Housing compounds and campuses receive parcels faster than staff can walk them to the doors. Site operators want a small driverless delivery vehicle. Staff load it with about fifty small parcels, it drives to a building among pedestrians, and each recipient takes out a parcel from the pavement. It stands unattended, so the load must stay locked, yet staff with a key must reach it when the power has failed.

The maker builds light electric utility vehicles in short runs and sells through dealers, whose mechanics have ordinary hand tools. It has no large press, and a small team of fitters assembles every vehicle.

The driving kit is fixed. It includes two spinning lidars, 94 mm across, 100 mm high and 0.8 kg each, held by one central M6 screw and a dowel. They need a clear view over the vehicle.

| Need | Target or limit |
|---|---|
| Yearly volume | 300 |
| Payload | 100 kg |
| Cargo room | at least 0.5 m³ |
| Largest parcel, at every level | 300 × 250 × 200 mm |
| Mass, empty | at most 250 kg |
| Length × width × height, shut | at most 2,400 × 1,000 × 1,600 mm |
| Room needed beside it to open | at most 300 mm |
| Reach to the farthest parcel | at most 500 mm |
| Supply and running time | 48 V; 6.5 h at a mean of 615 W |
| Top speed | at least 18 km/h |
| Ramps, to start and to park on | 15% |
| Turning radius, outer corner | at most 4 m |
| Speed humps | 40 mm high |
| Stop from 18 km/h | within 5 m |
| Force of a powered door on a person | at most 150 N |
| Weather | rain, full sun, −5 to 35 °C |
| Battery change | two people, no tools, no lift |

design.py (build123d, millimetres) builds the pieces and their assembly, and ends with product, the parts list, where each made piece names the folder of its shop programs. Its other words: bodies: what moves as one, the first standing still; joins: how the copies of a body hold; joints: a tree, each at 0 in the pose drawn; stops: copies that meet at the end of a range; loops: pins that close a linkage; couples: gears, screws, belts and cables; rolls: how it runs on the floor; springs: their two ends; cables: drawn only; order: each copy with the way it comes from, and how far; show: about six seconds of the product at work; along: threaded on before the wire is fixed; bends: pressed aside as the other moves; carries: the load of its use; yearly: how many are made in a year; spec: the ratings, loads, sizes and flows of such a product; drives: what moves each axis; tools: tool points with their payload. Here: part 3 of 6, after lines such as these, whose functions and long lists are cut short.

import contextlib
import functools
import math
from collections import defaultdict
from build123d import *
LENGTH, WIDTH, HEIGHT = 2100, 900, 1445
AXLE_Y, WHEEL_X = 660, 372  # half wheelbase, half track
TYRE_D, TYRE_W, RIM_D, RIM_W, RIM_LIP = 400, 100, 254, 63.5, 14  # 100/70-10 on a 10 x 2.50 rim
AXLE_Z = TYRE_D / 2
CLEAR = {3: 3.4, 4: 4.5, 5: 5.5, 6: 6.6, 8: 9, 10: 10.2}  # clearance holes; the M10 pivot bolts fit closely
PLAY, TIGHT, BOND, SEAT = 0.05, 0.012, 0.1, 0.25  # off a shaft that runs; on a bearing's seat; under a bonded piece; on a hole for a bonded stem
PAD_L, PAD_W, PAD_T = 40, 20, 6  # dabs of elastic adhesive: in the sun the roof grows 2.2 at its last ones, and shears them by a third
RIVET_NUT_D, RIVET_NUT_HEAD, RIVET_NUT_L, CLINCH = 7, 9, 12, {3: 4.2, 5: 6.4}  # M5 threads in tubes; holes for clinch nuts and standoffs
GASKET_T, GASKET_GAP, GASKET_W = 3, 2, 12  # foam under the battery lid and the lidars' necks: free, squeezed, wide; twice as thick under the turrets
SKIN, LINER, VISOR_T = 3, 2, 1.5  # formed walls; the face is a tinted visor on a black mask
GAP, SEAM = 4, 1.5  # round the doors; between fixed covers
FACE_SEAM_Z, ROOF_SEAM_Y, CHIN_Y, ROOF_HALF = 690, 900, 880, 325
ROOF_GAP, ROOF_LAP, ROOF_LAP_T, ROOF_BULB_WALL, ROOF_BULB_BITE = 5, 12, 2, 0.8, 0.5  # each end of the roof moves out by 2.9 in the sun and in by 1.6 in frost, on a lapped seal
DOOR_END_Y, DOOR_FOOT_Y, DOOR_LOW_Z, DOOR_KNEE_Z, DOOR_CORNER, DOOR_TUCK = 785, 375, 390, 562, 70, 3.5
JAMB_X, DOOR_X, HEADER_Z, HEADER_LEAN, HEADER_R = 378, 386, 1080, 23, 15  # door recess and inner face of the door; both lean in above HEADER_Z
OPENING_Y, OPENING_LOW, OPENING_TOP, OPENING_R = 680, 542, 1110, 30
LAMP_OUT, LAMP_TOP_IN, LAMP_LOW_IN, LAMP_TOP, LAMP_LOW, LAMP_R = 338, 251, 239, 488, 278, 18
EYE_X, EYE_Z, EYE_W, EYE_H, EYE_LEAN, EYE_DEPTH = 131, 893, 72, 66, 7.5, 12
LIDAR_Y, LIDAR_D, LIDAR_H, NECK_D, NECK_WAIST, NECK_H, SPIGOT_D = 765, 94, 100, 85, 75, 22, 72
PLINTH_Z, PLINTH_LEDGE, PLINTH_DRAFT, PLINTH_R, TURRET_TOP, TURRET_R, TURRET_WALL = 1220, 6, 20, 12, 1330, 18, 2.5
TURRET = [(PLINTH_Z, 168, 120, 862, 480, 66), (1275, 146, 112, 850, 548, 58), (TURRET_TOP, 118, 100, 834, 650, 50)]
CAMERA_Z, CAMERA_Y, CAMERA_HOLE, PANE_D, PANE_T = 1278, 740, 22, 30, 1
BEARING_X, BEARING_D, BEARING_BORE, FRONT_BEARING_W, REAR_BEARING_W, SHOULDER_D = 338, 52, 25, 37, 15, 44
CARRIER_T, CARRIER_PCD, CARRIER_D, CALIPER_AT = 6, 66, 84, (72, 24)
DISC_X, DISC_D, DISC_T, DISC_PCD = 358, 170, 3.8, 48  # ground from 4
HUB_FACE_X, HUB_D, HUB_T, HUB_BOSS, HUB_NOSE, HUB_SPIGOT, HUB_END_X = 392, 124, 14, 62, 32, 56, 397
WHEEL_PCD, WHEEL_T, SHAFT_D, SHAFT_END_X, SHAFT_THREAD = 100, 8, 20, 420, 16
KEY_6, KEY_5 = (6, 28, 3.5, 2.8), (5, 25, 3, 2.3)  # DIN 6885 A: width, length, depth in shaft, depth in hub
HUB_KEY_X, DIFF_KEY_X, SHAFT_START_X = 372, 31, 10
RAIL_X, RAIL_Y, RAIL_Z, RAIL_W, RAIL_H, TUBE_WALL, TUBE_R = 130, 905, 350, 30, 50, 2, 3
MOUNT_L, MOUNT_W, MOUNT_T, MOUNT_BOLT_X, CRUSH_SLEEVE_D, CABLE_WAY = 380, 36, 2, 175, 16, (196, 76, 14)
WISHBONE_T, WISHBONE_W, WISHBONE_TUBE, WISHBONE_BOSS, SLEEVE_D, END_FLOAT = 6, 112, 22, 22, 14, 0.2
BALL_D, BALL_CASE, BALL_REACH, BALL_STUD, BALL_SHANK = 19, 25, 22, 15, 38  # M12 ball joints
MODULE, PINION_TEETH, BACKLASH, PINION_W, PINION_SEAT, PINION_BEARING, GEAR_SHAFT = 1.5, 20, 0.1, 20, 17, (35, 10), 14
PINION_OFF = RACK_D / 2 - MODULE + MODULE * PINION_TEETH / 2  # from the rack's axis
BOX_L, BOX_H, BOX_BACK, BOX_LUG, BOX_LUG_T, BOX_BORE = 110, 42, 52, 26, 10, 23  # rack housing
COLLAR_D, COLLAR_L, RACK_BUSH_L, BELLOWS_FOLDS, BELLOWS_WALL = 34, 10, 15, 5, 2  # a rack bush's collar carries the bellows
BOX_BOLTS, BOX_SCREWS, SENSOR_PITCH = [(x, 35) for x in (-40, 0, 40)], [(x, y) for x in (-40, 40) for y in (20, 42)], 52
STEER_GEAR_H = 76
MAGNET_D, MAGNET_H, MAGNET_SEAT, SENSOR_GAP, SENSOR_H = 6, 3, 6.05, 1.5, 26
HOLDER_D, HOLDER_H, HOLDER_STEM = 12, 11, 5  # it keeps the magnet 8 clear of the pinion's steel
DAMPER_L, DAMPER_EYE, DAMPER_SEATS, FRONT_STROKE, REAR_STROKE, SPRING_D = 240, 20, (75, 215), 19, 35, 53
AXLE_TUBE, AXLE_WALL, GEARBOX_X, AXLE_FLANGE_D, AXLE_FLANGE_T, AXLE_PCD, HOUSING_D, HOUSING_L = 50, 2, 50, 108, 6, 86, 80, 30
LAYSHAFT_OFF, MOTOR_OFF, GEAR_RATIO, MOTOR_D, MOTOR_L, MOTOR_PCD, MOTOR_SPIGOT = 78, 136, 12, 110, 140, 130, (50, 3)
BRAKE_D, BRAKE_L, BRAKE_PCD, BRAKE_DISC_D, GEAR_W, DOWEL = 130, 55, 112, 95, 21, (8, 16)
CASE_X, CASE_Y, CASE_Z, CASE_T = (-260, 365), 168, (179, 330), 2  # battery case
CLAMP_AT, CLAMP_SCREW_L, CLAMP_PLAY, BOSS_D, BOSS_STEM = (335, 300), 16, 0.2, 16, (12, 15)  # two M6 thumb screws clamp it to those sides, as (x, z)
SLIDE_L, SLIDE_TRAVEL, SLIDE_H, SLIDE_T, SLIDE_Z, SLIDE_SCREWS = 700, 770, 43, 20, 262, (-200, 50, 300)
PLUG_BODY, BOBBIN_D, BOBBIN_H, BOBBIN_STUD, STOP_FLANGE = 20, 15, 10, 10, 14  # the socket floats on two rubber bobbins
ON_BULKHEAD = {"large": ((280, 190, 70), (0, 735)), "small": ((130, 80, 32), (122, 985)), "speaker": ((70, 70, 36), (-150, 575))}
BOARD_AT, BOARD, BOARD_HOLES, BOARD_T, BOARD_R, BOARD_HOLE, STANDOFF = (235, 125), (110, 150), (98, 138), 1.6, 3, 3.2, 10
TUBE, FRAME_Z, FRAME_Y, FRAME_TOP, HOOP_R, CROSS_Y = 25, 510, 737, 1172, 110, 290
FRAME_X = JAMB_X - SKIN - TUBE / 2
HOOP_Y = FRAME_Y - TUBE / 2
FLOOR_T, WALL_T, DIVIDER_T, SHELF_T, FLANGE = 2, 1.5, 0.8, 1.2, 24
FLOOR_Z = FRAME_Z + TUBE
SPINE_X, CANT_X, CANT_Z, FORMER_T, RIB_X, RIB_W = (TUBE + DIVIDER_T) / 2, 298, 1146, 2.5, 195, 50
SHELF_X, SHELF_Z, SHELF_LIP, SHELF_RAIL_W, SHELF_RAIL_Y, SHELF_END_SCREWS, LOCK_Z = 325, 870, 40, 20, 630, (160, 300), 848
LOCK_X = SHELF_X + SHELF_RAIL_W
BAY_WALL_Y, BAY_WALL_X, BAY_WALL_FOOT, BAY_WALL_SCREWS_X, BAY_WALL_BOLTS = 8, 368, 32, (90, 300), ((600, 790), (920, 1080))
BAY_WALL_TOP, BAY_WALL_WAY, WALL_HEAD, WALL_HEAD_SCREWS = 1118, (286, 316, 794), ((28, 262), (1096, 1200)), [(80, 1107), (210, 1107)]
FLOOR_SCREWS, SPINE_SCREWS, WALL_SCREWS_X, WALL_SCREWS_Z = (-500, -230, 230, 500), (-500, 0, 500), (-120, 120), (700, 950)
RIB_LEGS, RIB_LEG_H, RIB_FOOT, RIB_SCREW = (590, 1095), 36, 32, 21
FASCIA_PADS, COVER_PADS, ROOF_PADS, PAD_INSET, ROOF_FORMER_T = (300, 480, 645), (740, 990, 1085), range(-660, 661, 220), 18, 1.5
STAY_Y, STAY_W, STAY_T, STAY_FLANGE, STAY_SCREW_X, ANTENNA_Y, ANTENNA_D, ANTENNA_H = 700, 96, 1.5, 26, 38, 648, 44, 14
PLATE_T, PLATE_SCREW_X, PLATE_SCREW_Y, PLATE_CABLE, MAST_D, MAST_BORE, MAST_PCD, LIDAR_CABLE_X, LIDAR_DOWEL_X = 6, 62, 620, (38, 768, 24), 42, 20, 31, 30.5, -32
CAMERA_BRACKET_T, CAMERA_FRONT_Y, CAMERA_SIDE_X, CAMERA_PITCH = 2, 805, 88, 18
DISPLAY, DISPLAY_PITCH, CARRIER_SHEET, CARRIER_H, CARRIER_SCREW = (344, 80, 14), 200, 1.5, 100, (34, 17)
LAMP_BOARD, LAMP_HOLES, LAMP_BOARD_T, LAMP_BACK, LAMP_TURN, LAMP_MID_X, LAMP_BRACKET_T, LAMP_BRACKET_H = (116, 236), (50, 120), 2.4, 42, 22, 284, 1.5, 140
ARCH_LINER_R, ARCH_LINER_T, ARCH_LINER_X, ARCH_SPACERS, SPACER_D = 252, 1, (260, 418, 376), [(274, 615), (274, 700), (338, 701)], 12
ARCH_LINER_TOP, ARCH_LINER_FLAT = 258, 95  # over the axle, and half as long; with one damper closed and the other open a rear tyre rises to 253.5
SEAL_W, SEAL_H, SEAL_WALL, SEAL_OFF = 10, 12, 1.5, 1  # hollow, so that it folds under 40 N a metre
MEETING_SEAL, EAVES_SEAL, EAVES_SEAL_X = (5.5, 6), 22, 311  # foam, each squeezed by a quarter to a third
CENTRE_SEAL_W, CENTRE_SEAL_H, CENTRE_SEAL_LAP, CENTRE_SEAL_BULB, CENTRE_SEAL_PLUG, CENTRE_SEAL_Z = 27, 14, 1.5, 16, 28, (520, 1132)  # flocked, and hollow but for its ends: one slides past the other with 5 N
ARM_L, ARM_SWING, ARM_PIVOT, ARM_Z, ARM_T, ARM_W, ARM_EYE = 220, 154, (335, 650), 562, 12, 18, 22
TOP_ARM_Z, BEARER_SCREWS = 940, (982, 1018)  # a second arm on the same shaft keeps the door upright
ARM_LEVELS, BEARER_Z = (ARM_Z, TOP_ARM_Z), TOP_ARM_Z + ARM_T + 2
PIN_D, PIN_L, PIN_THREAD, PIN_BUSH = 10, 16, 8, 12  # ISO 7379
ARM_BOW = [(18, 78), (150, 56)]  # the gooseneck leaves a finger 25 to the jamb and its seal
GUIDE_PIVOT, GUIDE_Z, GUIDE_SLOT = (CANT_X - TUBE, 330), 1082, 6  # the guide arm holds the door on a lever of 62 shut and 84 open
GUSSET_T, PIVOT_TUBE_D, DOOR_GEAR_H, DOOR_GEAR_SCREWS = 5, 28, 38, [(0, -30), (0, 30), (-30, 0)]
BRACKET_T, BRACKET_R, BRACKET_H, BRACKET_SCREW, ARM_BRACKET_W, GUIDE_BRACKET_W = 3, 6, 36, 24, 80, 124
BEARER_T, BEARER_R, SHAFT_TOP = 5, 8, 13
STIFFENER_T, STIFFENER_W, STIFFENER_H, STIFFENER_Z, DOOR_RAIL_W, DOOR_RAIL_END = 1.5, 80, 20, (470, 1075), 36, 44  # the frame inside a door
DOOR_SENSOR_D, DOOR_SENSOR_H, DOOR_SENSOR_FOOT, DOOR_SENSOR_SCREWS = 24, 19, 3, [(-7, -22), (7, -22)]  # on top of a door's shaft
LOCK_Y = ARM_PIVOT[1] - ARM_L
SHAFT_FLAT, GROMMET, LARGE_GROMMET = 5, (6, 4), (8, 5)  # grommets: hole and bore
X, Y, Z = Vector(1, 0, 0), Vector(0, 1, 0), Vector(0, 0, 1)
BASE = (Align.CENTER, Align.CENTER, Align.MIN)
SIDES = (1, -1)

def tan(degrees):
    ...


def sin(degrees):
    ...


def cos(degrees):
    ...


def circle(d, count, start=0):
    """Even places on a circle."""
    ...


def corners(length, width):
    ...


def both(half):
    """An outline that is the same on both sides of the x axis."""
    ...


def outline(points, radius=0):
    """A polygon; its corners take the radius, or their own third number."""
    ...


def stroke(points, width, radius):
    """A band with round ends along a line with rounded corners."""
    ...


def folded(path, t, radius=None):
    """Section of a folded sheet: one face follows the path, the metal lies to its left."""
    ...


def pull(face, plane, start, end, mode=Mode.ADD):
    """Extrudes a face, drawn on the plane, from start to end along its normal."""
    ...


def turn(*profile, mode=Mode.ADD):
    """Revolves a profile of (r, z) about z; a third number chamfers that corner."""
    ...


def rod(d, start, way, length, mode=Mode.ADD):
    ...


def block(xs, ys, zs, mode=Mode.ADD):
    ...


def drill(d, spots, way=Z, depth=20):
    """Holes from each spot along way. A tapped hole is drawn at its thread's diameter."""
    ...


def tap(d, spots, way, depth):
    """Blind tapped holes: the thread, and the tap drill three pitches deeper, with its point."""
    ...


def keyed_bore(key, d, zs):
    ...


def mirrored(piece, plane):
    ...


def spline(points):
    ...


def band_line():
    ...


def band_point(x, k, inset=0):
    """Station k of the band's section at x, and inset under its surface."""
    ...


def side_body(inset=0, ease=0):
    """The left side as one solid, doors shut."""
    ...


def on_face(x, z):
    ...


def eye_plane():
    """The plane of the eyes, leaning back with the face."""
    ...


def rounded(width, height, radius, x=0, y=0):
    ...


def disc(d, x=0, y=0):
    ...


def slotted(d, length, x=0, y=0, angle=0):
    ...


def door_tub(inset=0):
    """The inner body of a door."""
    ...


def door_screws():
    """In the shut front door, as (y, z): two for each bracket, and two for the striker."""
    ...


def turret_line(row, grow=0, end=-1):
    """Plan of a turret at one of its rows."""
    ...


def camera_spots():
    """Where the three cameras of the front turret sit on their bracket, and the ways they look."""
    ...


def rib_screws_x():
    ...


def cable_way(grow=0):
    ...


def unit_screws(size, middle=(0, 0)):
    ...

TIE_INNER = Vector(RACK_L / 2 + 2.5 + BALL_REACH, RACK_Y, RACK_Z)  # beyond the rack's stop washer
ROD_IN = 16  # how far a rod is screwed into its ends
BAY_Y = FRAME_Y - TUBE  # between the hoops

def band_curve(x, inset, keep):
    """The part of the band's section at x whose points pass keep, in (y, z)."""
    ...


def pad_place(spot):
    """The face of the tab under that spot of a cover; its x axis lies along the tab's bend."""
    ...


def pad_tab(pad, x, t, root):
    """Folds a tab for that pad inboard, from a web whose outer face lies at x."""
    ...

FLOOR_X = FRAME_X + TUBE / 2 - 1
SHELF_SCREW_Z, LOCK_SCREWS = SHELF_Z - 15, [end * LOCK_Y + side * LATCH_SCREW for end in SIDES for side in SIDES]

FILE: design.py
def bay_wall_feet():
    """The screws in a wall's foot, as (x, y)."""
    return [(x, BAY_WALL_Y + FLANGE / 2) for x in BAY_WALL_SCREWS_X]


def bay_wall(low, top):
    """The left one; its foot, and its flange on the divider, point to +y."""
    back, near = DIVIDER_T / 2, BAY_WALL_Y
    with BuildPart() as wall:
        pull(folded([(near, top), (near, low), (near + FLANGE, low)], SHELF_T), Plane.YZ, BAY_WALL_FOOT, BAY_WALL_X)
        pull(folded([(back, near + FLANGE), (back, near), (BAY_WALL_X, near)], SHELF_T), Plane.XY, low + 8, top)
        drill(CLEAR[5], [(x, y, low - 1) for x, y in bay_wall_feet()], Z, 4)
        drill(CLEAR[5], [(0, near + FLANGE / 2, z) for heights in BAY_WALL_BOLTS for z in heights if low < z < top], X, 3)
    return wall.part


def make_lower_wall():
    """Stands on a floor hatch; it is notched for the latches' cables and for the lip of the shelf."""
    (x0, x1, z), deep = BAY_WALL_WAY, (0, BAY_WALL_Y + FLANGE)
    with BuildPart() as wall:
        add(bay_wall(FLOOR_Z + 2 * FLOOR_T, SHELF_Z - FLANGE - 2))
        block((x0, x1), deep, (z, SHELF_Z), Mode.SUBTRACT)
        block((x1, LOCK_X + 2), deep, (SHELF_Z - SHELF_LIP - 2, SHELF_Z), Mode.SUBTRACT)
    return wall.part


def make_upper_wall():
    """Stands on a shelf; its outer edge leans in with the header."""
    x, top = BAY_WALL_X, BAY_WALL_TOP
    with BuildPart() as wall:
        add(bay_wall(SHELF_Z, top))
        pull(outline([(x, HEADER_Z), (x - (top - HEADER_Z) * tan(HEADER_LEAN), top), (x + 1, top + 1), (x + 1, HEADER_Z)]), Plane.XZ, -60, 0, Mode.SUBTRACT)
        drill(CLEAR[5], [(x, 0, z) for x, z in WALL_HEAD_SCREWS], Y)
    return wall.part


def make_wall_head():
    """Closes the gap between an upper wall and the roof."""
    xs, zs = WALL_HEAD
    with BuildPart() as head:
        block(xs, (BAY_WALL_Y - SHELF_T, BAY_WALL_Y), zs)
        drill(CLEAR[5], [(x, 0, z) for x, z in WALL_HEAD_SCREWS], Y)
    return head.part


def wall_screws():
    """Where a bulkhead is screwed to hoop and end bar, as (x, z)."""
    return [(side * FRAME_X, z) for side in SIDES for z in WALL_SCREWS_Z] + [(x, z) for x in WALL_SCREWS_X for z in (FRAME_Z + TUBE / 2, FRAME_TOP - TUBE / 2)]


# Cable ways under a shelf, as (x, z): the leads of both its latches leave in front, their release cables behind. Above them, the way of a door's sensor
LOCK_WAYS, SENSOR_WAY = [(310, SHELF_Z - 58), (292, SHELF_Z - 68)], (301, BEARER_Z + BEARER_T + DOOR_SENSOR_H - 5)


def wall_grommets():
    return [(side * x, z) for side in SIDES for x, z in (*LOCK_WAYS, SENSOR_WAY)]


def make_bulkhead():
    """The front one, in (x, z) of the robot."""
    half = FRAME_X + TUBE / 2 - 2
    holes = (wall_screws() + [(side * x, SHELF_SCREW_Z) for side in SIDES for x in SHELF_END_SCREWS] + [(x, z) for x in rib_screws_x() for z in RIB_LEGS]
             + [spot for unit in ON_BULKHEAD.values() for spot in unit_screws(*unit)])
    with BuildPart() as wall:
        pull(outline([(-half, FRAME_Z + 2, 4), (half, FRAME_Z + 2, 4), (half, FRAME_TOP - 2), (-half, FRAME_TOP - 2)], HOOP_R + TUBE / 2 - 2), Plane.XZ, 0, WALL_T)
        drill(CLEAR[5], [(x, 1, z) for x, z in holes], -Y)
        drill(GROMMET[0], [(x, 1, z) for x, z in wall_grommets()], -Y)
    return wall.part


def make_arch_liner_a():
    """Five flats round a wheel, whose axis is x; the end toward -y narrows with the pillar."""
    r, flat, (inner, outer, narrow) = ARCH_LINER_R + ARCH_LINER_T, (ARCH_LINER_R + ARCH_LINER_T) * tan(22.5), ARCH_LINER_X
    top = ARCH_LINER_TOP + ARCH_LINER_T
    with BuildPart() as liner:
        pull(folded([(r, -25), (r, flat), (ARCH_LINER_FLAT, top), (-ARCH_LINER_FLAT, top), (-r, flat), (-r, 20)], ARCH_LINER_T), Plane.YZ, inner, outer)
        pull(outline([(outer, -flat - 15), (narrow, 15 - r), (narrow, -r - 5), (outer + 5, -r - 5), (outer + 5, -flat - 15)]), Plane.XY, -r, r, Mode.SUBTRACT)
        drill(CLEAR[5], [(x, AXLE_Y - y, top) for x, y in ARCH_SPACERS], -Z, 3)
        drill(22, [(ARM_PIVOT[0], AXLE_Y - ARM_PIVOT[1], top)], -Z, 3)  # reaches the screw of the door shaft
    return liner.part


def make_arch_liner_b():
    return mirrored(make_arch_liner_a(), Plane.XZ)


def make_liner_spacer():
    with BuildPart() as spacer:
        Cylinder(SPACER_D / 2, FRAME_Z - GUSSET_T - AXLE_Z - ARCH_LINER_TOP - ARCH_LINER_T, align=BASE)
        drill(SPACER_D - 6, [(0, 0)], Z, 100)
    return spacer.part


# ---------------------------------------------------------------- behind the face and under the turrets
def display_plane():
    """The front of the display carrier."""
    return eye_plane().offset(0.5 - EYE_DEPTH - DISPLAY[2])


def lamp_plane():
    """The front of the left lamp's bracket."""
    normal = Vector(sin(LAMP_TURN), -cos(LAMP_TURN))
    z = (LAMP_TOP + LAMP_LOW) / 2
    return Plane(on_face(LAMP_MID_X, z).origin - normal * LAMP_BACK, x_dir=Z.cross(normal), z_dir=normal)


def lamp_heel():
    """Where that plane meets the former, along the plane's x, and as y of the robot."""
    plane = lamp_plane()
    along = (RIB_X + FORMER_T + LAMP_BRACKET_T - plane.origin.X) / cos(LAMP_TURN)
    return along, plane.from_local_coords((along, 0, 0)).Y


def former_screws():
    """Clinch nuts in the side of a face former as (y, z): two for the display carrier, two for a lamp bracket."""
    carrier = [display_plane().from_local_coords((0, side * CARRIER_SCREW[0], -CARRIER_SCREW[1])) for side in SIDES]
    return [(p.Y, p.Z) for p in carrier] + [(lamp_heel()[1] - 13, lamp_plane().origin.Z + side * 40) for side in SIDES]


def rib_feet():
    """(y, z) of the faces on which a face former stands: two on the bulkhead, one on the bumper beam."""
    return [(-FRAME_Y - WALL_T, z) for z in RIB_LEGS] + [(-RAIL_Y - RAIL_W, RAIL_Z + RAIL_H / 2)]


def face_pads():
    """Three for the fascia, then three for the cover above it."""
    return [pad_place(on_face(RIB_X + FORMER_T - PAD_INSET, z)) for z in FASCIA_PADS + COVER_PADS]


@functools.cache
def make_face_former():
    """The left one in front; face and fascia are bonded to its tabs."""
    x, within = RIB_X + FORMER_T, lambda p: p.Y < 0 and FASCIA_PADS[0] - PAD_L < p.Z < RIB_LEGS[1] + 50
    outer, inner = (band_curve(x, inset, within) for inset in (SKIN + PAD_T + 8, SKIN + RIB_W))
    with BuildPart() as former:
        pull(Face(Wire([outer, Edge.make_line(outer @ 1, inner @ 1), inner, Edge.make_line(inner @ 0, outer @ 0)])), Plane.YZ, RIB_X, x)
        for y, z in rib_feet():
            pull(folded([(RIB_X + RIB_FOOT, y), (RIB_X, y), (RIB_X, on_face(x, z).origin.Y + RIB_W / 1.5)], FORMER_T), Plane.XY, z - RIB_LEG_H / 2, z + RIB_LEG_H / 2)
            drill(CLINCH[5], [(RIB_X + RIB_SCREW, y, z)], -Y, 5)
        for pad in face_pads():
            pad_tab(pad, x, FORMER_T, 20)
        for y, z in former_screws():
            pull(disc(20, y, z), Plane.YZ, RIB_X, x)
        drill(CLINCH[5], [(RIB_X, y, z) for y, z in former_screws()], X, 5)
    return former.part


def make_face_former_b():
    return mirrored(make_face_former(), Plane.YZ)


def make_display_carrier():
    """Its front lies on z = 0."""
    with BuildPart() as carrier:
        pull(folded([(RIB_X, -FLANGE - 2), (RIB_X, 0), (-RIB_X, 0), (-RIB_X, -FLANGE - 2)], CARRIER_SHEET), Plane.XZ, -CARRIER_H / 2, CARRIER_H / 2)
        drill(CLEAR[5], [(-RIB_X, side * CARRIER_SCREW[0], -CARRIER_SCREW[1]) for side in SIDES], X, 2 * RIB_X)
        drill(CLEAR[5], [(side * DISPLAY_PITCH / 2, 0) for side in SIDES], -Z, 3)
        pull(rounded(120, 50, 20), Plane.XY, -3, 1, Mode.SUBTRACT)
    return carrier.part


def make_lamp_bracket():
    """Its front lies on z = 0, and the lamp board stands on it."""
    heel, way = Vector(lamp_heel()[0], 0), Vector(-sin(LAMP_TURN), cos(LAMP_TURN))
    toe = heel + way * 20
    with BuildPart() as bracket:
        pull(folded([(LAMP_HOLES[0] / 2 + 12, 0), (heel.X, 0), (toe.X, toe.Y)], LAMP_BRACKET_T), Plane.XZ, -LAMP_BRACKET_H / 2, LAMP_BRACKET_H / 2)
        drill(CLINCH[3], corners(*LAMP_HOLES), -Z, 3)
        spot = heel + way * 13
        drill(CLEAR[5], [(spot.X, side * 40, spot.Y) for side in SIDES], (-cos(LAMP_TURN), 0, -sin(LAMP_TURN)), 3)
    return bracket.part


def bare_board(size, holes, thickness):
    with BuildPart() as board:
        pull(rounded(*size, BOARD_R), Plane.XY, 0, thickness)
        drill(BOARD_HOLE, corners(*holes))
    return board.part


def make_lamp_board():
    return bare_board(LAMP_BOARD, LAMP_HOLES, LAMP_BOARD_T)


def make_body_controller():
    return bare_board(BOARD, BOARD_HOLES, BOARD_T)


def mast_screws():
    return [(x, y - LIDAR_Y) for x, y in circle(MAST_PCD, 4, 45)]


def turret_floor_holes():
    drill(CLEAR[5], mast_screws() + [(side * PLATE_SCREW_X, -HOOP_Y) for side in SIDES], Z, 10)
    drill(PLATE_CABLE[2], [(side * PLATE_CABLE[0], -PLATE_CABLE[1]) for side in SIDES], Z, 10)


def stay_screws():
    return [(side * STAY_SCREW_X, 15 - STAY_Y) for side in SIDES]

STAY_Z = (FRAME_TOP + PLATE_T, TURRET_TOP - TURRET_WALL - PAD_T)


def make_turret_stay():
    """Bonded into a turret in a jig, and screwed to the sensor plate: it sets the turret's height, and keeps it from turning."""
    (low, top), toe = STAY_Z, STAY_FLANGE - STAY_Y
    with BuildPart() as stay:
        pull(folded([(toe, top), (-STAY_Y, top), (-STAY_Y, low), (toe, low)], STAY_T), Plane.YZ, -STAY_W / 2, STAY_W / 2)
        pull(rounded(STAY_W - 40, top - low - 50, 14, 0, (low + top) / 2), Plane.XZ, STAY_Y - 5, STAY_Y, Mode.SUBTRACT)
        drill(CLINCH[5], [(x, y, low) for x, y in stay_screws()], Z, STAY_T)
    return stay.part


def make_sensor_plate():
    """The front one, in (x, y) of the robot."""
    with BuildPart() as plate:
        pull(outline([(-CAMERA_SIDE_X, -CAMERA_FRONT_Y), (CAMERA_SIDE_X, -CAMERA_FRONT_Y), (CAMERA_SIDE_X, -BAY_Y + 10), (30, 15 - PLATE_SCREW_Y), (-30, 15 - PLATE_SCREW_Y),
                      (-CAMERA_SIDE_X, -BAY_Y + 10)], 10), Plane.XY, 0, PLATE_T)
        turret_floor_holes()
        drill(CLEAR[5], [(side * SPINE_X, -PLATE_SCREW_Y) for side in SIDES] + stay_screws())
    return plate.part


def make_camera_bracket():
    high, t = CAMERA_Z + 18 - FRAME_TOP - PLATE_T, CAMERA_BRACKET_T
    with BuildPart() as bracket:
        pull(folded([(-CAMERA_SIDE_X, high), (-CAMERA_SIDE_X, 0), (CAMERA_SIDE_X, 0), (CAMERA_SIDE_X, high)], t), Plane.XZ, CAMERA_Y - 25, CAMERA_Y + 20)
        pull(folded([(-CAMERA_FRONT_Y, high), (-CAMERA_FRONT_Y, 0), (-CAMERA_Y, 0)], t), Plane.YZ, -22, 22)
        block((14 - CAMERA_SIDE_X, CAMERA_SIDE_X - 14), (12 - CAMERA_FRONT_Y, -CAMERA_Y), (0, t))
        turret_floor_holes()
        for spot, way in camera_spots():
            drill(CLEAR[3], [spot + Z * (side * CAMERA_PITCH / 2 - FRAME_TOP - PLATE_T) for side in SIDES], -way, 3)
    return bracket.part


MAST_Z = FRAME_TOP + PLATE_T + CAMERA_BRACKET_T
MAST_H = HEIGHT - LIDAR_H - MAST_Z


def make_lidar_mast():
    """Its head is the bright neck under the lidar, which flares out onto the turret."""
    shoulder = TURRET_TOP + GASKET_GAP - MAST_Z
    with BuildPart() as mast:
        turn((MAST_BORE / 2, 0, 0.5), (MAST_D / 2, 0, 0.5), (MAST_D / 2, MAST_H - NECK_H), (SPIGOT_D / 2, MAST_H - NECK_H, 1), (SPIGOT_D / 2, shoulder), (NECK_D / 2, shoulder, 0.5),
             (NECK_D / 2, shoulder + 2), (NECK_WAIST / 2, shoulder + 7), (NECK_WAIST / 2, MAST_H, 0.5), (CLEAR[6] / 2, MAST_H), (CLEAR[6] / 2, MAST_H - 12), (MAST_BORE / 2, MAST_H - 12))
        tap(5, circle(MAST_PCD, 4, 45), Z, 14)
        drill(9, [(LIDAR_CABLE_X, 0, MAST_H)], -Z, NECK_H)
        drill(4.1, [(LIDAR_DOWEL_X, 0, MAST_H)], -Z, NECK_H)
    return mast.part


# ================================================================ door gear
def make_swing_arm():
    with BuildPart() as arm:
        pull(stroke([(0, 0), *ARM_BOW, (ARM_L, 0)], ARM_W, 40), Plane.XY, -ARM_T / 2, ARM_T / 2)
        for x, d in ((0, GEAR_SHAFT + 12), (ARM_L, ARM_EYE)):
            pull(disc(d, x), Plane.XY, -ARM_T / 2, ARM_T / 2)
        drill(GEAR_SHAFT, [(0, 0, -ARM_T)], Z, 2 * ARM_T)
        drill(PIN_BUSH, [(ARM_L, 0, -ARM_T)], Z, 2 * ARM_T)
    return arm.part


DOOR_GEAR_Z = FRAME_Z - GUSSET_T - DOOR_GEAR_H  # underside of a door's gear motor


def make_door_shaft():
    """It isn't magnetic, and carries its sensor's magnet in its top"""
    high = BEARER_Z + SHAFT_TOP - DOOR_GEAR_Z
    with BuildPart() as shaft:
        turn((0, 0), (GEAR_SHAFT / 2 - PLAY / 2, 0, 0.8), (GEAR_SHAFT / 2 - PLAY / 2, high, 0.8), (0, high))
        block((SHAFT_FLAT, GEAR_SHAFT), (-GEAR_SHAFT, GEAR_SHAFT), (0, DOOR_GEAR_H + 1), Mode.SUBTRACT)
        tap(6, [(0, 0, 0)], Z, 12)
        drill(MAGNET_SEAT, [(0, 0, high)], -Z, MAGNET_H)
    return shaft.part


def make_shaft_bearer_a():
    """Carries the top of a door shaft, which is its origin, on the hoop"""
    back, outer, nose = ARM_PIVOT[1] - BAY_Y, FLOOR_X - ARM_PIVOT[0], PIVOT_TUBE_D / 2
    with BuildPart() as bearer:
        pull(folded([(back, BEARER_SCREWS[1] + 10 - BEARER_Z), (back, 0), (nose, 0)], BEARER_T, BEARER_R), Plane.YZ, -nose, outer)
        pull(outline([(-nose, nose, 12), (nose - 3, nose, 12), (outer, back + 22), (outer, back), (-nose, back)]), Plane.XY, 0, FRAME_TOP, Mode.INTERSECT)
        drill(GEAR_SHAFT + 2, [(0, 0)])
        drill(3, DOOR_SENSOR_SCREWS, Z, BEARER_T)
        drill(CLEAR[5], [(FRAME_X - ARM_PIVOT[0], back, z - BEARER_Z) for z in BEARER_SCREWS], Y)
    return bearer.part


def make_shaft_bearer_b():
    return mirrored(make_shaft_bearer_a(), Plane.XZ)


def make_guide_arm():
    with BuildPart() as arm:
        with BuildSketch():
            with Locations((ARM_L / 2, 0)):
                SlotCenterToCenter(ARM_L, ARM_EYE)
        extrude(amount=ARM_T)
        drill(PIN_BUSH, [(0, 0), (ARM_L, 0)])
    return arm.part


def door_bracket(reach, width, slot=0):
    """An angle: its ear lies on z = 0 round the pin, its back stands at x = reach against the door."""
    with BuildPart() as bracket:
        pull(folded([(-20, 0), (reach, 0), (reach, BRACKET_H)], BRACKET_T, BRACKET_R), Plane.XZ, -width / 2, width / 2)
        pull(outline(both([(-12, 12, 10), (reach - 22, width / 2, 0), (reach + 1, width / 2, 0)])), Plane.XY, -1, BRACKET_H + 1, Mode.INTERSECT)
        drill(PIN_THREAD + 0.2, [(0, 0)])
        for side in SIDES:
            y = side * (width / 2 - 12)
            pull(slotted(CLEAR[5], slot, y, BRACKET_SCREW) if slot else disc(CLEAR[5], y, BRACKET_SCREW), Plane.YZ, reach - 5, reach, Mode.SUBTRACT)
    return bracket.part


def make_arm_bracket():
    return door_bracket(DOOR_X - ARM_PIVOT[0], ARM_BRACKET_W)


def make_guide_bracket():
    """Its slots set the shut door square to the body, whatever the welding has left"""
    reach = DOOR_X - GUIDE_PIVOT[0]
    with BuildPart() as bracket:
        add(door_bracket(reach, GUIDE_BRACKET_W, GUIDE_SLOT))
        pull(outline(both([(26, 10), (reach - 24, GUIDE_BRACKET_W / 2 - 20)]), 6), Plane.XY, 0, BRACKET_T, Mode.SUBTRACT)
    return bracket.part


def door_channel(width):
    """Its back lies on x = 0, against the liner."""
    return folded([(STIFFENER_H, width / 2), (0, width / 2), (0, -width / 2), (STIFFENER_H, -width / 2)], STIFFENER_T)


def upright_screws():
    """Those of both arms' brackets and of the striker, from the middle of the upright."""
    return [(y + LOCK_Y, z) for y, z in door_screws()[:4] + door_screws()[6:]]


def make_door_stiffener():
    """The upright inside a door: it takes the screws of arms and striker, and leads the latch's pull to the seals"""
    with BuildPart() as upright:
        pull(door_channel(STIFFENER_W), Plane.XY, *STIFFENER_Z)
        drill(CLINCH[5], [(0, y, z) for y, z in upright_screws()], X, STIFFENER_T)
    return upright.part


def make_door_rail():
    """Welded to the upright, it takes the screws of the guide's bracket"""
    with BuildPart() as rail:
        pull(door_channel(DOOR_RAIL_W), Plane.XZ, DOOR_RAIL_END, LOCK_Y - STIFFENER_W / 2)
        drill(CLINCH[5], [(0, y, 0) for y, _ in door_screws()[4:6]], X, STIFFENER_T)
    return rail.part


# ================================================================ bought parts, drawn to their catalogue sizes
SCREW_HEADS = {"ISO4762": {3: (5.5, 3, 2.5), 4: (7, 4, 3), 5: (8.5, 5, 4), 6: (10, 6, 5), 8: (13, 8, 6), 10: (16, 10, 8)},  # across, high, key
               "ISO7380": {3: (5.7, 1.65, 2), 4: (7.6, 2.2, 2.5), 5: (9.5, 2.75, 3), 8: (14, 4.4, 5)}, "ISO10642": {5: (11.2, 3.1, 3), 8: (17.9, 4.96, 5)}}
NUTS = {5: (8, 4.7, 6.2), 8: (13, 6.8, 9.2), 10: (16, 8.4, 11.4), 16: (24, 14.8, 19.6)}  # across flats, hexagon, over all


def hexagon(across, start, end, mode=Mode.ADD):
    pull(outline(circle(across / cos(30), 6)), Plane.XY, start, end, mode)


def make_screw(standard, d, length):
    head, high, key = SCREW_HEADS[standard][d]
    top, crown = {"ISO4762": (high, [(head / 2, 0), (head / 2, high, d / 10)]), "ISO10642": (0, [(head / 2, 0)]),
                  "ISO7380": (high, [(head / 2, 0), (head / 2, 0.15 * high), (0.4 * head, 0.55 * high), (0.22 * head, high)])}[standard]
    with BuildPart() as screw:
        turn((0, -length), (d / 2, -length, min(0.12 * d, 0.6)), (d / 2, -high * (standard == "ISO10642")), *crown, (0, top))
        hexagon(key, top - 0.55 * high, top, Mode.SUBTRACT)
    return screw.part


def make_washer_screw(standard, d, length, washer):
    """With its captive washer, which bears on z = 0."""
    with BuildPart() as screw:
        add(Pos(0, 0, washer[1]) * make_screw(standard, d, length))
        rod(washer[0], (0, 0, 0), Z, washer[1])
    return screw.part


def make_rivet_nut():
    """Its head lies flush with z = 0; the fold behind the wall is left off"""
    body, neck = RIVET_NUT_D / 2, 5.6 / 2
    with BuildPart() as nut:
        turn((neck, 0), (RIVET_NUT_HEAD / 2, 0), (body, body - RIVET_NUT_HEAD / 2), (body, -RIVET_NUT_L, 0.4), (2.5, -RIVET_NUT_L), (2.5, -RIVET_NUT_L / 2), (neck, -RIVET_NUT_L / 2))
    return nut.part


def make_clinch_nut(d, body, high):
    with BuildPart() as nut:
        turn((d / 2, -0.9), (CLINCH[d] / 2, -0.9), (CLINCH[d] / 2, 0), (body / 2, 0), (body / 2, high), (d / 2, high))
    return nut.part


def make_wheel_bolt():
    with BuildPart() as bolt:
        turn((0, -20), (5, -20, 0.6), (5, 0), (0, 0))
        hexagon(16, 0, 6.4)
    return bolt.part


def make_lock_nut(d):
    across, high, whole = NUTS[d]
    with BuildPart() as nut:
        hexagon(across, 0, high)
        turn((0, high), (0.47 * across, high), (0.4 * across, whole), (0, whole))
        drill(d, [(0, 0)], Z, whole)
    return nut.part


def make_jam_nut():
    with BuildPart() as nut:
        hexagon(18, 0, 6)
        drill(12, [(0, 0)])
    return nut.part


def make_ring(bore, outer, high):
    with BuildPart() as ring:
        turn((bore / 2, 0), (outer / 2, 0), (outer / 2, high), (bore / 2, high))
    return ring.part


def bow(d, pitch, high, radius):
    """A U of round bar, with its feet on the y axis."""
    with BuildPart() as bar:
        with BuildLine(Plane.YZ) as line:
            FilletPolyline((-pitch / 2, 0), (-pitch / 2, high), (pitch / 2, high), (pitch / 2, 0), radius=radius)
        sweep(disc(d, 0, -pitch / 2), line.wire())
    return bar.part


def make_inner_ring(bore, outer, wide):
    r, low, top = outer / 2, 0.35 * wide - 0.03, 0.65 * wide + 0.03
    with BuildPart() as ring:
        turn((bore / 2, 0, 0.3), (r, 0), (r, low), (r - 0.8, low), (r - 0.8, top), (r, top), (r, wide), (bore / 2, wide, 0.3))
    return ring.part


def make_outer_ring(inner, outer, wide):
    r, low, top = inner / 2 + 0.03, 0.35 * wide, 0.65 * wide
    with BuildPart() as ring:
        turn((r, 0), (outer / 2, 0, 0.3), (outer / 2, wide, 0.3), (r, wide), (r, top), (r - 0.8, top), (r - 0.8, low), (r, low))
    return ring.part


def make_bush(bore, outer, length, flange, thick=1):
    """Drawn as it sits in its reamed seat; it comes about 0.05 larger"""
    with BuildPart() as bush:
        turn((bore / 2, thick - length), (outer / 2, thick - length, 0.5), (outer / 2, 0), (flange / 2, 0), (flange / 2, thick), (bore / 2, thick, 0.3))
    return bush.part


def make_shoulder_screw(d, length, thread, deep, head, high):
    with BuildPart() as screw:
        turn((0, -deep), (thread / 2, -deep, 0.6), (thread / 2, 0), (d / 2 - 0.01, 0), (d / 2 - 0.01, length), (head / 2, length), (head / 2, length + high, 0.6), (0, length + high))
        hexagon(d / 2, length + high / 2, length + high, Mode.SUBTRACT)
    return screw.part


def make_key(key):
    with BuildPart() as piece:
        with BuildSketch():
            SlotOverall(key[1], key[0])
        extrude(amount=key[0])
    return piece.part


def make_dowel():
    r, length = DOWEL[0] / 2, DOWEL[1]
    with BuildPart() as dowel:
        turn((0, 0), (r, 0, 0.8), (r, length, 0.8), (0, length))
    return dowel.part


def make_bellows():
    """Along z, from a rack bush's collar to the case of the axial joint, which draws it out and folds it up."""
    start, end = BOX_L / 2 + COLLAR_L, TIE_INNER.X - 3
    pitch = (end - start - 4) / BELLOWS_FOLDS
    folds = [(24 if k % 2 else 16, start + 2 + k * pitch / 2) for k in range(1, 2 * BELLOWS_FOLDS)]
    inner = [(COLLAR_D / 2 - 0.2, BOX_L / 2 + 1), (COLLAR_D / 2 - 0.2, start + 2), *folds, (BALL_CASE / 2, end - 2), (BALL_CASE / 2, end + 8)]
    with BuildPart() as bellows:
        turn(*inner, *[(r + BELLOWS_WALL, z) for r, z in inner[::-1]])
    return bellows.part


def make_magnet():
    with BuildPart() as magnet:
        turn((0, 0), (MAGNET_D / 2, 0, 0.15), (MAGNET_D / 2, MAGNET_H, 0.15), (0, MAGNET_H))
    return magnet.part


def make_thumb_screw():
    with BuildPart() as screw:
        turn((0, -CLAMP_SCREW_L), (3, -CLAMP_SCREW_L, 0.6), (3, 0), (6, 0), (6, 10), (12, 10, 0.5), (12, 15, 0.5), (0, 15))
    return screw.part


def make_bobbin():
    """Rubber between two plates, each with a stud."""
    r, top = BOBBIN_D / 2, BOBBIN_H + BOBBIN_STUD
    with BuildPart() as bobbin:
        turn((0, -BOBBIN_STUD), (2.5, -BOBBIN_STUD, 0.6), (2.5, 0), (r, 0), (r, BOBBIN_H), (2.5, BOBBIN_H), (2.5, top, 0.6), (0, top))
    return bobbin.part


def make_buffer():
    with BuildPart() as foot:
        turn((0, -8), (8.4, -8), (10, 0), (0, 0))
    return foot.part


def make_grommet(hole, bore):
    with BuildPart() as grommet:
        r, lip = hole / 2, 1.5
        turn((bore / 2, -WALL_T - lip), (r + lip, -WALL_T - lip, 0.5), (r + lip, -WALL_T), (r, -WALL_T), (r, 0), (r + lip, 0), (r + lip, lip, 0.5), (bore / 2, lip))
    return grommet.part


def make_edge_guard():
    """Round the cable way of a body mount."""
    web = MOUNT_W / 2
    with BuildPart() as guard:
        pull(cable_way(4), Plane.XZ, web - MOUNT_T - 1.5, web + 1.5)
        pull((cable_way(5) - cable_way()).face(), Plane.XZ, web - MOUNT_T, web, Mode.SUBTRACT)
        pull(cable_way(-1.5), Plane.XZ, 0, MOUNT_W, Mode.SUBTRACT)
    return guard.part


def seal_section():
    """A hollow D that stands on y = 0."""
    shape = lambda w, low, top: outline([(-w, low, 0), (w, low, 0), (w, top), (-w, top)], w - 0.5)
    return (shape(SEAL_W / 2, 0, SEAL_H) - shape(SEAL_W / 2 - SEAL_WALL, SEAL_WALL, SEAL_H - SEAL_WALL)).face()


def make_long_seal():
    """Along the top or the bottom of the cargo opening. One strip goes all round; it is drawn in lengths"""
    with BuildPart() as seal:
        pull(seal_section(), Plane.YZ, OPENING_R - OPENING_Y, OPENING_Y - OPENING_R)
    return seal.part


def make_corner_seal():
    with BuildPart() as seal:
        revolve(Plane.XZ * Pos(OPENING_R + SEAL_OFF + SEAL_W / 2) * seal_section(), axis=Axis.Z, revolution_arc=90)
    return seal.part


def make_end_seal():
    """Up one end of the cargo opening, as far as the header."""
    knee = HEADER_Z - HEADER_R * tan(HEADER_LEAN / 2)
    with BuildPart() as seal:
        pull(seal_section(), Plane((JAMB_X, 0, 0), x_dir=-Y, z_dir=Z), OPENING_LOW + OPENING_R, knee)
        revolve(seal.faces().sort_by(Axis.Z)[-1], Axis((JAMB_X - HEADER_R, 0, knee), -Y), HEADER_LEAN)
    return seal.part


def make_meeting_seal():
    """On the edge at which two doors meet; it covers skin and hem."""
    wide, deep = MEETING_SEAL
    with BuildPart() as seal:
        block((ROOF_HALF + GAP, WIDTH), (-GAP / 2, wide - GAP / 2), (DOOR_LOW_Z, HEIGHT))
        add(side_body(), mode=Mode.INTERSECT)
        add(side_body(deep), mode=Mode.SUBTRACT)
    return seal.part


@functools.cache
def make_centre_seal_a():
    """On the tub of a door, flush with its inner face: with its twin it bridges the gap between the tubs, from the lower seal to the upper."""
    low, top = CENTRE_SEAL_Z
    strip = folded([(DOOR_X - (top - HEADER_Z) * tan(HEADER_LEAN), top), (DOOR_X, HEADER_Z), (DOOR_X, low)], CENTRE_SEAL_H, HEADER_R)
    hollow = folded([(DOOR_X + SEAL_WALL - (top - CENTRE_SEAL_PLUG - HEADER_Z) * tan(HEADER_LEAN), top - CENTRE_SEAL_PLUG), (DOOR_X + SEAL_WALL, HEADER_Z), (DOOR_X + SEAL_WALL, low + CENTRE_SEAL_PLUG)],
                    CENTRE_SEAL_H - 2 * SEAL_WALL, HEADER_R)
    with BuildPart() as seal:
        pull(strip, Plane.XZ, -CENTRE_SEAL_LAP, CENTRE_SEAL_W)
        pull(hollow, Plane.XZ, SEAL_WALL - CENTRE_SEAL_LAP, CENTRE_SEAL_BULB, Mode.SUBTRACT)
        add(door_tub(-BOND), mode=Mode.SUBTRACT)
    return seal.part


def make_centre_seal_b():
    return mirrored(make_centre_seal_a(), Plane.XZ)


def make_eaves_seal():
    """Hangs under the edge of the roof; the top of the side panel presses into it."""
    over_bay, sides = [k for k, (p, _) in enumerate(band_line()) if abs(p.Y) < FRAME_Y + 70 and p.Z > HEADER_Z], []
    for x in (EAVES_SEAL_X, EAVES_SEAL_X + EAVES_SEAL):
        top = [band_point(x, k, SKIN + BOND) for k in over_bay]
        top, low = spline(top), spline([p - Z * EAVES_SEAL for p in top])
        sides.append(Face(Wire([top, Edge.make_line(top @ 1, low @ 1), low, Edge.make_line(low @ 0, top @ 0)])))
    with BuildPart() as seal:
        loft(sides, ruled=True)
    return seal.part


def make_roof_seal():
    """Its foot is bonded under an end of the roof, its hollow bulb is squeezed in the gap, and its lip slides under the cover."""
    roof, cover, under = ROOF_GAP - ROOF_SEAM_Y, -ROOF_SEAM_Y, SKIN + BOND
    lap = [(roof + ROOF_LAP, under), (roof + ROOF_LAP, under + ROOF_LAP_T), (cover - ROOF_LAP, under + ROOF_LAP_T), (cover - ROOF_LAP, under)]
    bulb = [(cover - ROOF_BULB_BITE, under), (cover - ROOF_BULB_BITE, 0.5), (roof + ROOF_BULB_BITE, 0.5), (roof + ROOF_BULB_BITE, under)]
    hollow = [(y, inset) for y, insets in ((cover + ROOF_BULB_WALL, (under, 0.5 + ROOF_BULB_WALL)), (roof - ROOF_BULB_WALL, (0.5 + ROOF_BULB_WALL, under))) for inset in insets]

    def point(x, y, inset):
        curve = band_curve(x, inset, lambda p: p.Y < 0 and p.Z > EYE_Z)
        return Vector(x, y, curve.find_intersection_points(Axis((y, 0), Y))[0].Y)

    with BuildPart() as seal:
        for section, mode in ((lap + bulb, Mode.ADD), (hollow, Mode.SUBTRACT)):
            add(Solid.make_loft([Wire.make_polygon([point(k * (ROOF_HALF - 1) / 8, *spot) for spot in section]) for k in range(-8, 9)]), mode=mode)
    return seal.part


def gasket(outer, inner, thick=GASKET_T):
    with BuildPart() as ring:
        pull((outer - inner).face(), Plane.XY, 0, thick)
    return ring.part


def make_turret_gasket():
    return gasket(turret_line(TURRET[0], 1), turret_line(TURRET[0], 1 - GASKET_W), 2 * GASKET_T)


def make_lid_gasket():
    return gasket(*(rounded(CASE_X[1] - CASE_X[0] - 2 * inset, 2 * (CASE_Y - inset), 3) for inset in (0, GASKET_W)))


def make_camera_pane():
    with BuildPart() as pane:
        Cylinder(PANE_D / 2, PANE_T, align=BASE)
    return pane.part


def make_tyre():
    r, bead, half = TYRE_D / 2, RIM_D / 2, TYRE_W / 2
    outer = [(bead, RIM_W / 2, 0), (bead + RIM_LIP + 0.5, RIM_W / 2, 0), (bead + RIM_LIP + 3, half - 9, 3), (bead + 34, half, 25), (r - 8, half - 1, 22), (r, 14, 90)]
    inner = [(bead, RIM_W / 2 - 9, 0), (bead + 20, RIM_W / 2 - 7, 10), (bead + 36, half - 7, 14), (r - 16, half - 9, 12), (r - 9, 0, 60)]
    with BuildPart() as tyre:
        revolve(Plane.XZ * outline(outer + [(x, -z, c) for x, z, c in outer[::-1]] + [(x, -z, c) for x, z, c in inner[:-1]] + inner[::-1]), axis=Axis.Z)
        for z in (-16, 16):
            turn((r - 4.5, z - 2), (r + 1, z - 2), (r + 1, z + 2), (r - 4.5, z + 2), mode=Mode.SUBTRACT)
        for side in SIDES:
            groove = outline([(r - 5, side * 24), (r - 9, side * 37), (r - 22, side * (half - 2)), (r - 22, side * (half + 2)), (r + 2, side * (half + 2)), (r + 2, side * 24)])
            add([Rot(0, 0, 15 * k + 4 * side) * Solid.extrude(Plane.XZ * groove, Y * 5) for k in range(24)], mode=Mode.SUBTRACT)
    return tyre.part


def make_rim():
    bead, half, well, face = RIM_D / 2, RIM_W / 2, RIM_D / 2 - 15, HUB_FACE_X - WHEEL_X
    bed = [(bead + RIM_LIP, half + 6.5), (bead + RIM_LIP, half), (bead, half), (bead, 17), (well, 9)]
    with BuildPart() as rim:
        turn((HUB_SPIGOT / 2 + 0.05, face), (HUB_SPIGOT / 2 + 0.05, face + WHEEL_T), (bead - 4, face + WHEEL_T), (bead - 4, half + 6.5), *bed, *[(r, -z) for r, z in bed[::-1]],
             (bead - 4, -half - 6.5), (bead - 4, -19), (well - 4, -11), (well - 4, 11), (bead - 6, face))
        drill(11, [(x, y, face) for x, y in circle(WHEEL_PCD, 4, 45)])
        drill(34, [(x, y, face) for x, y in circle(176, 8, 22.5)])
    return rim.part


def make_caliper():
    """Its z is the wheel's axis, from the face that lies on the carrier."""
    slot = DISC_X - BEARING_X - CARRIER_T
    with BuildPart() as caliper:
        pull(outline(both([(54, 34), (90, 38), (100, 14)]), 7), Plane.XY, 0, 2 * slot + DISC_T)
        rod(DISC_D + 4, (0, 0, slot - 0.3), Z, DISC_T + 0.6, Mode.SUBTRACT)
        drill(8, [(CALIPER_AT[0], side * CALIPER_AT[1]) for side in SIDES], Z, 12)
        rod(12, (93, 0, 0), -Z, 10)  # hose port, M10 x 1
    return caliper.part


def make_ball_stud():
    """The ball's centre is the origin; the M12 thread points to +z."""
    with BuildPart() as stud:
        Sphere(BALL_D / 2)
        turn((0, 0), (5, 0), (5, BALL_REACH - 9), (7, BALL_REACH - 6), (6, BALL_REACH), (6, BALL_REACH + BALL_STUD, 0.8), (0, BALL_REACH + BALL_STUD))
        hexagon(17, BALL_REACH - 6, BALL_REACH)
    return stud.part


def ball_socket():
    Sphere(BALL_D / 2 + 0.03, mode=Mode.SUBTRACT)
    turn((0, 0), (9 * tan(60), 9), (0, 9), mode=Mode.SUBTRACT)


def make_ball_joint_case():
    r, under = BALL_CASE / 2, -WISHBONE_T / 2
    with BuildPart() as case:
        turn((0, -13), (r - 2, -13), (r, under - 4), (r + 3, under - 3), (r + 3, under), (r + 0.03, under), (r + 0.03, 6, 0.8), (0, 6))
        ball_socket()
    return case.part


def make_rod_end_case():
    """Its tapped shank points to +x."""
    with BuildPart() as case:
        turn((0, -13), (BALL_CASE / 2, -13, 3), (BALL_CASE / 2, 6, 1), (0, 6))
        rod(12, (0, 0, 0), X, 18)
        rod(18, (18, 0, 0), X, BALL_SHANK - 18)
        drill(12, [(BALL_SHANK, 0, 0)], -X, ROD_IN + 3)
        ball_socket()
    return case.part


def make_axial_joint_case():
    with BuildPart() as case:
        turn((0, -BALL_SHANK), (9, -BALL_SHANK, 0.5), (9, -16), (BALL_CASE / 2, -12), (BALL_CASE / 2, 6, 1), (0, 6))
        drill(12, [(0, 0, -BALL_SHANK)], Z, ROD_IN + 3)
        ball_socket()
    return case.part


PISTON_Z, PISTON_H = 60, 12


def damper_eye(z):
    rod(26, (0, -6, z), Y, 12)
    with Locations((0, 0, z)):
        Sphere(9.53, mode=Mode.SUBTRACT)


def make_damper_tube(stroke):
    with BuildPart() as tube:
        turn((0, 11), (5.5, 11), (5.5, 17), (15, 20), (15, 122, 1), (0, 122))
        damper_eye(0)
        drill(24, [(0, 0, PISTON_Z - stroke)], Z, PISTON_H + 2 * stroke)
        drill(10.06, [(0, 0, PISTON_Z)], Z, 70)
    return tube.part


def make_spring_seat():
    with BuildPart() as seat:
        turn((15, -6), (29, -6, 1), (29, 0), (18.5, 0), (18.5, 5, 1), (15, 5))
    return seat.part


def make_damper_rod():
    seat = DAMPER_SEATS[1]
    with BuildPart() as piece:
        turn((0, PISTON_Z), (11.97, PISTON_Z), (11.97, PISTON_Z + PISTON_H), (5, PISTON_Z + PISTON_H), (5, seat - 5), (18.5, seat - 5), (18.5, seat), (28, seat), (28, seat + 4),
             (5.5, seat + 5), (5.5, DAMPER_L - 11), (0, DAMPER_L - 11))
        damper_eye(DAMPER_L)
    return piece.part


def make_damper_ball():
    with BuildPart() as ball:
        Sphere(9.5)
        rod(12.6, (0, 0, -DAMPER_EYE / 2), Z, DAMPER_EYE)
        drill(10.05, [(0, 0, -DAMPER_EYE / 2)], Z, DAMPER_EYE)
    return ball.part


STAGE = math.sqrt(GEAR_RATIO)
CROWN_R, LAY_R = LAYSHAFT_OFF * STAGE / (STAGE + 1), (MOTOR_OFF - LAYSHAFT_OFF) * STAGE / (STAGE + 1)


def make_reducer_case():
    """Its z is the axle, its x points to the motor."""
    with BuildPart() as case:
        for d, half, mode in ((148, GEARBOX_X, Mode.ADD), (132, 32, Mode.SUBTRACT)):
            with BuildSketch(Plane.XY.offset(-half)):
                with Locations((MOTOR_OFF / 2, 0)):
                    SlotCenterToCenter(MOTOR_OFF, d)
            extrude(amount=2 * half, mode=mode)
        fillet(case.faces().sort_by(Axis.Z)[0].edges(), 10)
        drill(34.1, [(0, 0, -GEARBOX_X)], Z, 2 * GEARBOX_X)
        drill(17.1, [(LAYSHAFT_OFF, 0, -42.1)], Z, 84.2)
        drill(17.1, [(MOTOR_OFF, 0, 0)], -Z, 42.1)
        drill(30.1, [(MOTOR_OFF, 0, 0)], Z, GEARBOX_X)
        for side in SIDES:
            drill(8, [(x, y, side * GEARBOX_X) for x, y in circle(AXLE_PCD, 4)], Z * -side, 16)
            drill(DOWEL[0], [(x, y * side, side * GEARBOX_X) for x, y in circle(AXLE_PCD, 2, 45)], Z * -side, 12)
        drill(8, [(MOTOR_OFF + x, y, GEARBOX_X) for x, y in circle(MOTOR_PCD, 4, 45)], -Z, 16)
        drill(MOTOR_SPIGOT[0] + 0.04, [(MOTOR_OFF, 0, GEARBOX_X)], -Z, MOTOR_SPIGOT[1] + 1)
        rod(12, (LAYSHAFT_OFF, 72, 0), Y, 16)  # breather
    return case.part


def make_reducer_differential():
    with BuildPart() as cage:
        turn((17.05, -31.9), (30, -31.9), (30, -30), (CROWN_R - 0.2, -30), (CROWN_R - 0.2, GEAR_W - 30), (30, GEAR_W - 30), (30, 31.9), (17.05, 31.9), (17.05, 12.1), (24.1, 12.1), (24.1, 0.9), (0, 0.9), (0, -0.9),
             (24.1, -0.9), (24.1, -12.1), (17.05, -12.1))
    return cage.part


def make_reducer_output():
    with BuildPart() as gear:
        turn((0, 1), (24, 1), (24, 12), (17, 12), (17, GEARBOX_X), (0, GEARBOX_X))
        keyed_bore(KEY_6, SHAFT_D + 0.02, (SHAFT_START_X - 1, GEARBOX_X))
    return gear.part


def make_reducer_layshaft():
    small = LAYSHAFT_OFF - CROWN_R - 0.2
    with BuildPart() as shaft:
        turn((0, -42), (8.5, -42), (8.5, -30), (small, -30), (small, GEAR_W - 30), (8.5, GEAR_W - 30), (8.5, 26 - GEAR_W), (LAY_R - 0.2, 26 - GEAR_W), (LAY_R - 0.2, 26), (8.5, 26), (8.5, 42), (0, 42))
    return shaft.part


def make_reducer_input():
    small = MOTOR_OFF - LAYSHAFT_OFF - LAY_R - 0.2
    with BuildPart() as pinion:
        turn((0, -42), (8.5, -42), (8.5, 25 - GEAR_W), (small, 25 - GEAR_W), (small, 27), (17, 27), (17, 31.9), (15, 31.9), (15, GEARBOX_X), (0, GEARBOX_X))
        keyed_bore(KEY_5, GEAR_SHAFT + 0.02, (GEARBOX_X - 32, GEARBOX_X))
    return pinion.part


def make_motor_stator():
    """Its flange lies on z = 0."""
    with BuildPart() as motor:
        turn((8.55, 0), (17, 0), (17, -MOTOR_SPIGOT[1]), (MOTOR_SPIGOT[0] / 2, -MOTOR_SPIGOT[1], 0.5), (MOTOR_SPIGOT[0] / 2, 0), (73, 0, 1), (73, 8), (MOTOR_D / 2, 8),
             (MOTOR_D / 2, MOTOR_L - 12), (BRAKE_D / 2, MOTOR_L - 12), (BRAKE_D / 2, MOTOR_L), (9.55, MOTOR_L), (9.55, MOTOR_L - 16), (46, MOTOR_L - 16), (46, 112), (30.5, 108), (30.5, 28), (46, 24), (46, 14), (8.55, 14))
        drill(CLEAR[8], circle(MOTOR_PCD, 4, 45), Z, 8)
        drill(6, [(x, y, MOTOR_L) for x, y in circle(BRAKE_PCD, 3, 90)], -Z, 12)
        block((-25, 25), (MOTOR_D / 2 - 6, MOTOR_D / 2 + 16), (40, 100))  # terminal box
    return motor.part


def make_motor_rotor():
    with BuildPart() as rotor:
        turn((0, -30), (GEAR_SHAFT / 2, -30, 0.5), (GEAR_SHAFT / 2, 0), (8.5, 0), (8.5, 14.1), (12, 14.1), (12, 28), (30, 28), (30, 108), (12, 108), (12, MOTOR_L - 16.1),
             (9.5, MOTOR_L - 16.1), (9.5, MOTOR_L + 26, 0.5), (0, MOTOR_L + 26))
        block((0, GEAR_SHAFT / 2 + 2), (-2.5, 2.5), (-28, -3))  # its keys come fitted
        block((0, 12), (-3, 3), (MOTOR_L + 2, MOTOR_L + 22))
    return rotor.part


def make_parking_brake():
    """Its release lever, reached from under the tail, latches so that the robot can be pushed; it is drawn fixed"""
    lever = Vector(cos(30), sin(30))
    with BuildPart() as brake:
        turn((BRAKE_DISC_D / 2 + 0.5, 0), (BRAKE_D / 2, 0), (BRAKE_D / 2, BRAKE_L, 1), (22, BRAKE_L), (22, 9.2), (BRAKE_DISC_D / 2 + 0.5, 9.2))
        drill(6.4, circle(BRAKE_PCD, 3, 90), Z, BRAKE_L)
        for d, start, length in ((8, BRAKE_D / 2 - 2, 40), (16, BRAKE_D / 2 + 38, 24)):
            rod(d, lever * start + Z * (BRAKE_L - 12), lever, length)
    return brake.part


def make_parking_brake_disc():
    with BuildPart() as rotor:
        turn((0, 0.1), (BRAKE_DISC_D / 2, 0.1), (BRAKE_DISC_D / 2, 9.1), (15, 9.1), (15, 22), (0, 22))
        keyed_bore(KEY_6, 19.02, (0, 22))
    return rotor.part

def make_steering_gear_motor():
    """Its output's axis is z; its top face lies on z = 0."""
    with BuildPart() as gear:
        pull(rounded(100, 84, 12, 0, 4), Plane.XY, -STEER_GEAR_H, 0)
        rod(60, (-30, 44, -STEER_GEAR_H / 2), Y, 120)
        drill(26.1, [(0, 0)], -Z, STEER_GEAR_H - 6)
        drill(56, [(0, 0, -26)], -Z, 24)
        drill(6, [(x, y - PINION_OFF) for x, y in BOX_SCREWS], -Z, 16)
    return gear.part


def make_steering_worm_wheel():
    with BuildPart() as wheel:
        turn((0, 6.1 - STEER_GEAR_H), (13, 6.1 - STEER_GEAR_H), (13, -49.9), (27.5, -49.9), (27.5, -26.1), (13, -26.1), (13, -0.5), (0, -0.5))
        keyed_bore(KEY_5, GEAR_SHAFT + 0.02, (-48, 0))
    return wheel.part


def make_angle_sensor():
    with BuildPart() as sensor:
        with BuildSketch():
            SlotOverall(SENSOR_PITCH + 12, 40)
        extrude(amount=4)
        Cylinder(19, SENSOR_H, align=BASE)
        drill(29, [(0, 0)], Z, 1.5)
        drill(HOLDER_D + 2, [(0, 0)], Z, HOLDER_H - 0.5 + SENSOR_GAP)
        drill(CLEAR[4], [(side * SENSOR_PITCH / 2, 0) for side in SIDES])
    return sensor.part


def make_door_sensor():
    """It centres on the top bush of a door's shaft; its foot points to -y."""
    with BuildPart() as sensor:
        pull(rounded(DOOR_SENSOR_D, 28, 4, 0, -14), Plane.XY, 0, DOOR_SENSOR_FOOT)
        Cylinder(DOOR_SENSOR_D / 2, DOOR_SENSOR_H, align=BASE)
        drill(GEAR_SHAFT + 2.2, [(0, 0)], Z, SHAFT_TOP - BEARER_T + SENSOR_GAP)
        drill(CLEAR[3], DOOR_SENSOR_SCREWS)
    return sensor.part


def make_door_gear_motor():
    """The same either way up; the motor points to -y."""
    half = DOOR_GEAR_H / 2
    with BuildPart() as gear:
        pull(rounded(72, 76, 8, -8, 0), Plane.XY, -half, half)
        rod(36, (-24, -38, 0), -Y, 95)
        drill(22.1, [(0, 0, -half)], Z, 2 * half)
        drill(44, [(0, 0, -7)], Z, 14)
        drill(CLEAR[5], [(x, y, -half) for x, y in DOOR_GEAR_SCREWS], Z, 2 * half)
    return gear.part


def make_door_worm_wheel():
    half = DOOR_GEAR_H / 2
    with BuildPart() as wheel:
        turn((0, -half), (11, -half), (11, -6.9), (21.5, -6.9), (21.5, 6.9), (11, 6.9), (11, half), (0, half))
        drill(GEAR_SHAFT, [(0, 0, -half)], Z, 2 * half)
        block((SHAFT_FLAT + PLAY, 8), (-6, 6), (-half, half))
    return wheel.part


def make_slide_member():
    """The outer rails of a telescopic slide; the back lies on z = 0, and a peg runs in the middle rail."""
    with BuildPart() as rail:
        block((-SLIDE_L / 2, SLIDE_L / 2), (-9, 9), (0, 4))
        block((-SLIDE_L / 2, SLIDE_L / 2), (-12, 12), (4, 7))
        block((SLIDE_L / 2 - 20, SLIDE_L / 2 - 10), (-3, 3), (7, 9))
        drill(5, [(x - SLIDE_SCREWS[1], 0) for x in SLIDE_SCREWS], Z, 7)
    return rail.part


def make_slide_middle():
    with BuildPart() as rail:
        block((-SLIDE_L / 2, SLIDE_L / 2), (-SLIDE_H / 2, SLIDE_H / 2), (1.5 - SLIDE_T / 2, SLIDE_T / 2 - 1.5))
        for side in SIDES:
            for half, zs in ((9.05, (5.9, 9)), (12.05, (2.95, 6.05))):
                block((-SLIDE_L, SLIDE_L), (-half, half), sorted(side * z for z in zs), Mode.SUBTRACT)
            block(sorted((side * (20 + (SLIDE_TRAVEL - SLIDE_L) / 2), side * (10 - SLIDE_L / 2))), (-3.2, 3.2), sorted((side * 0.8, side * 3)), Mode.SUBTRACT)
    return rail.part
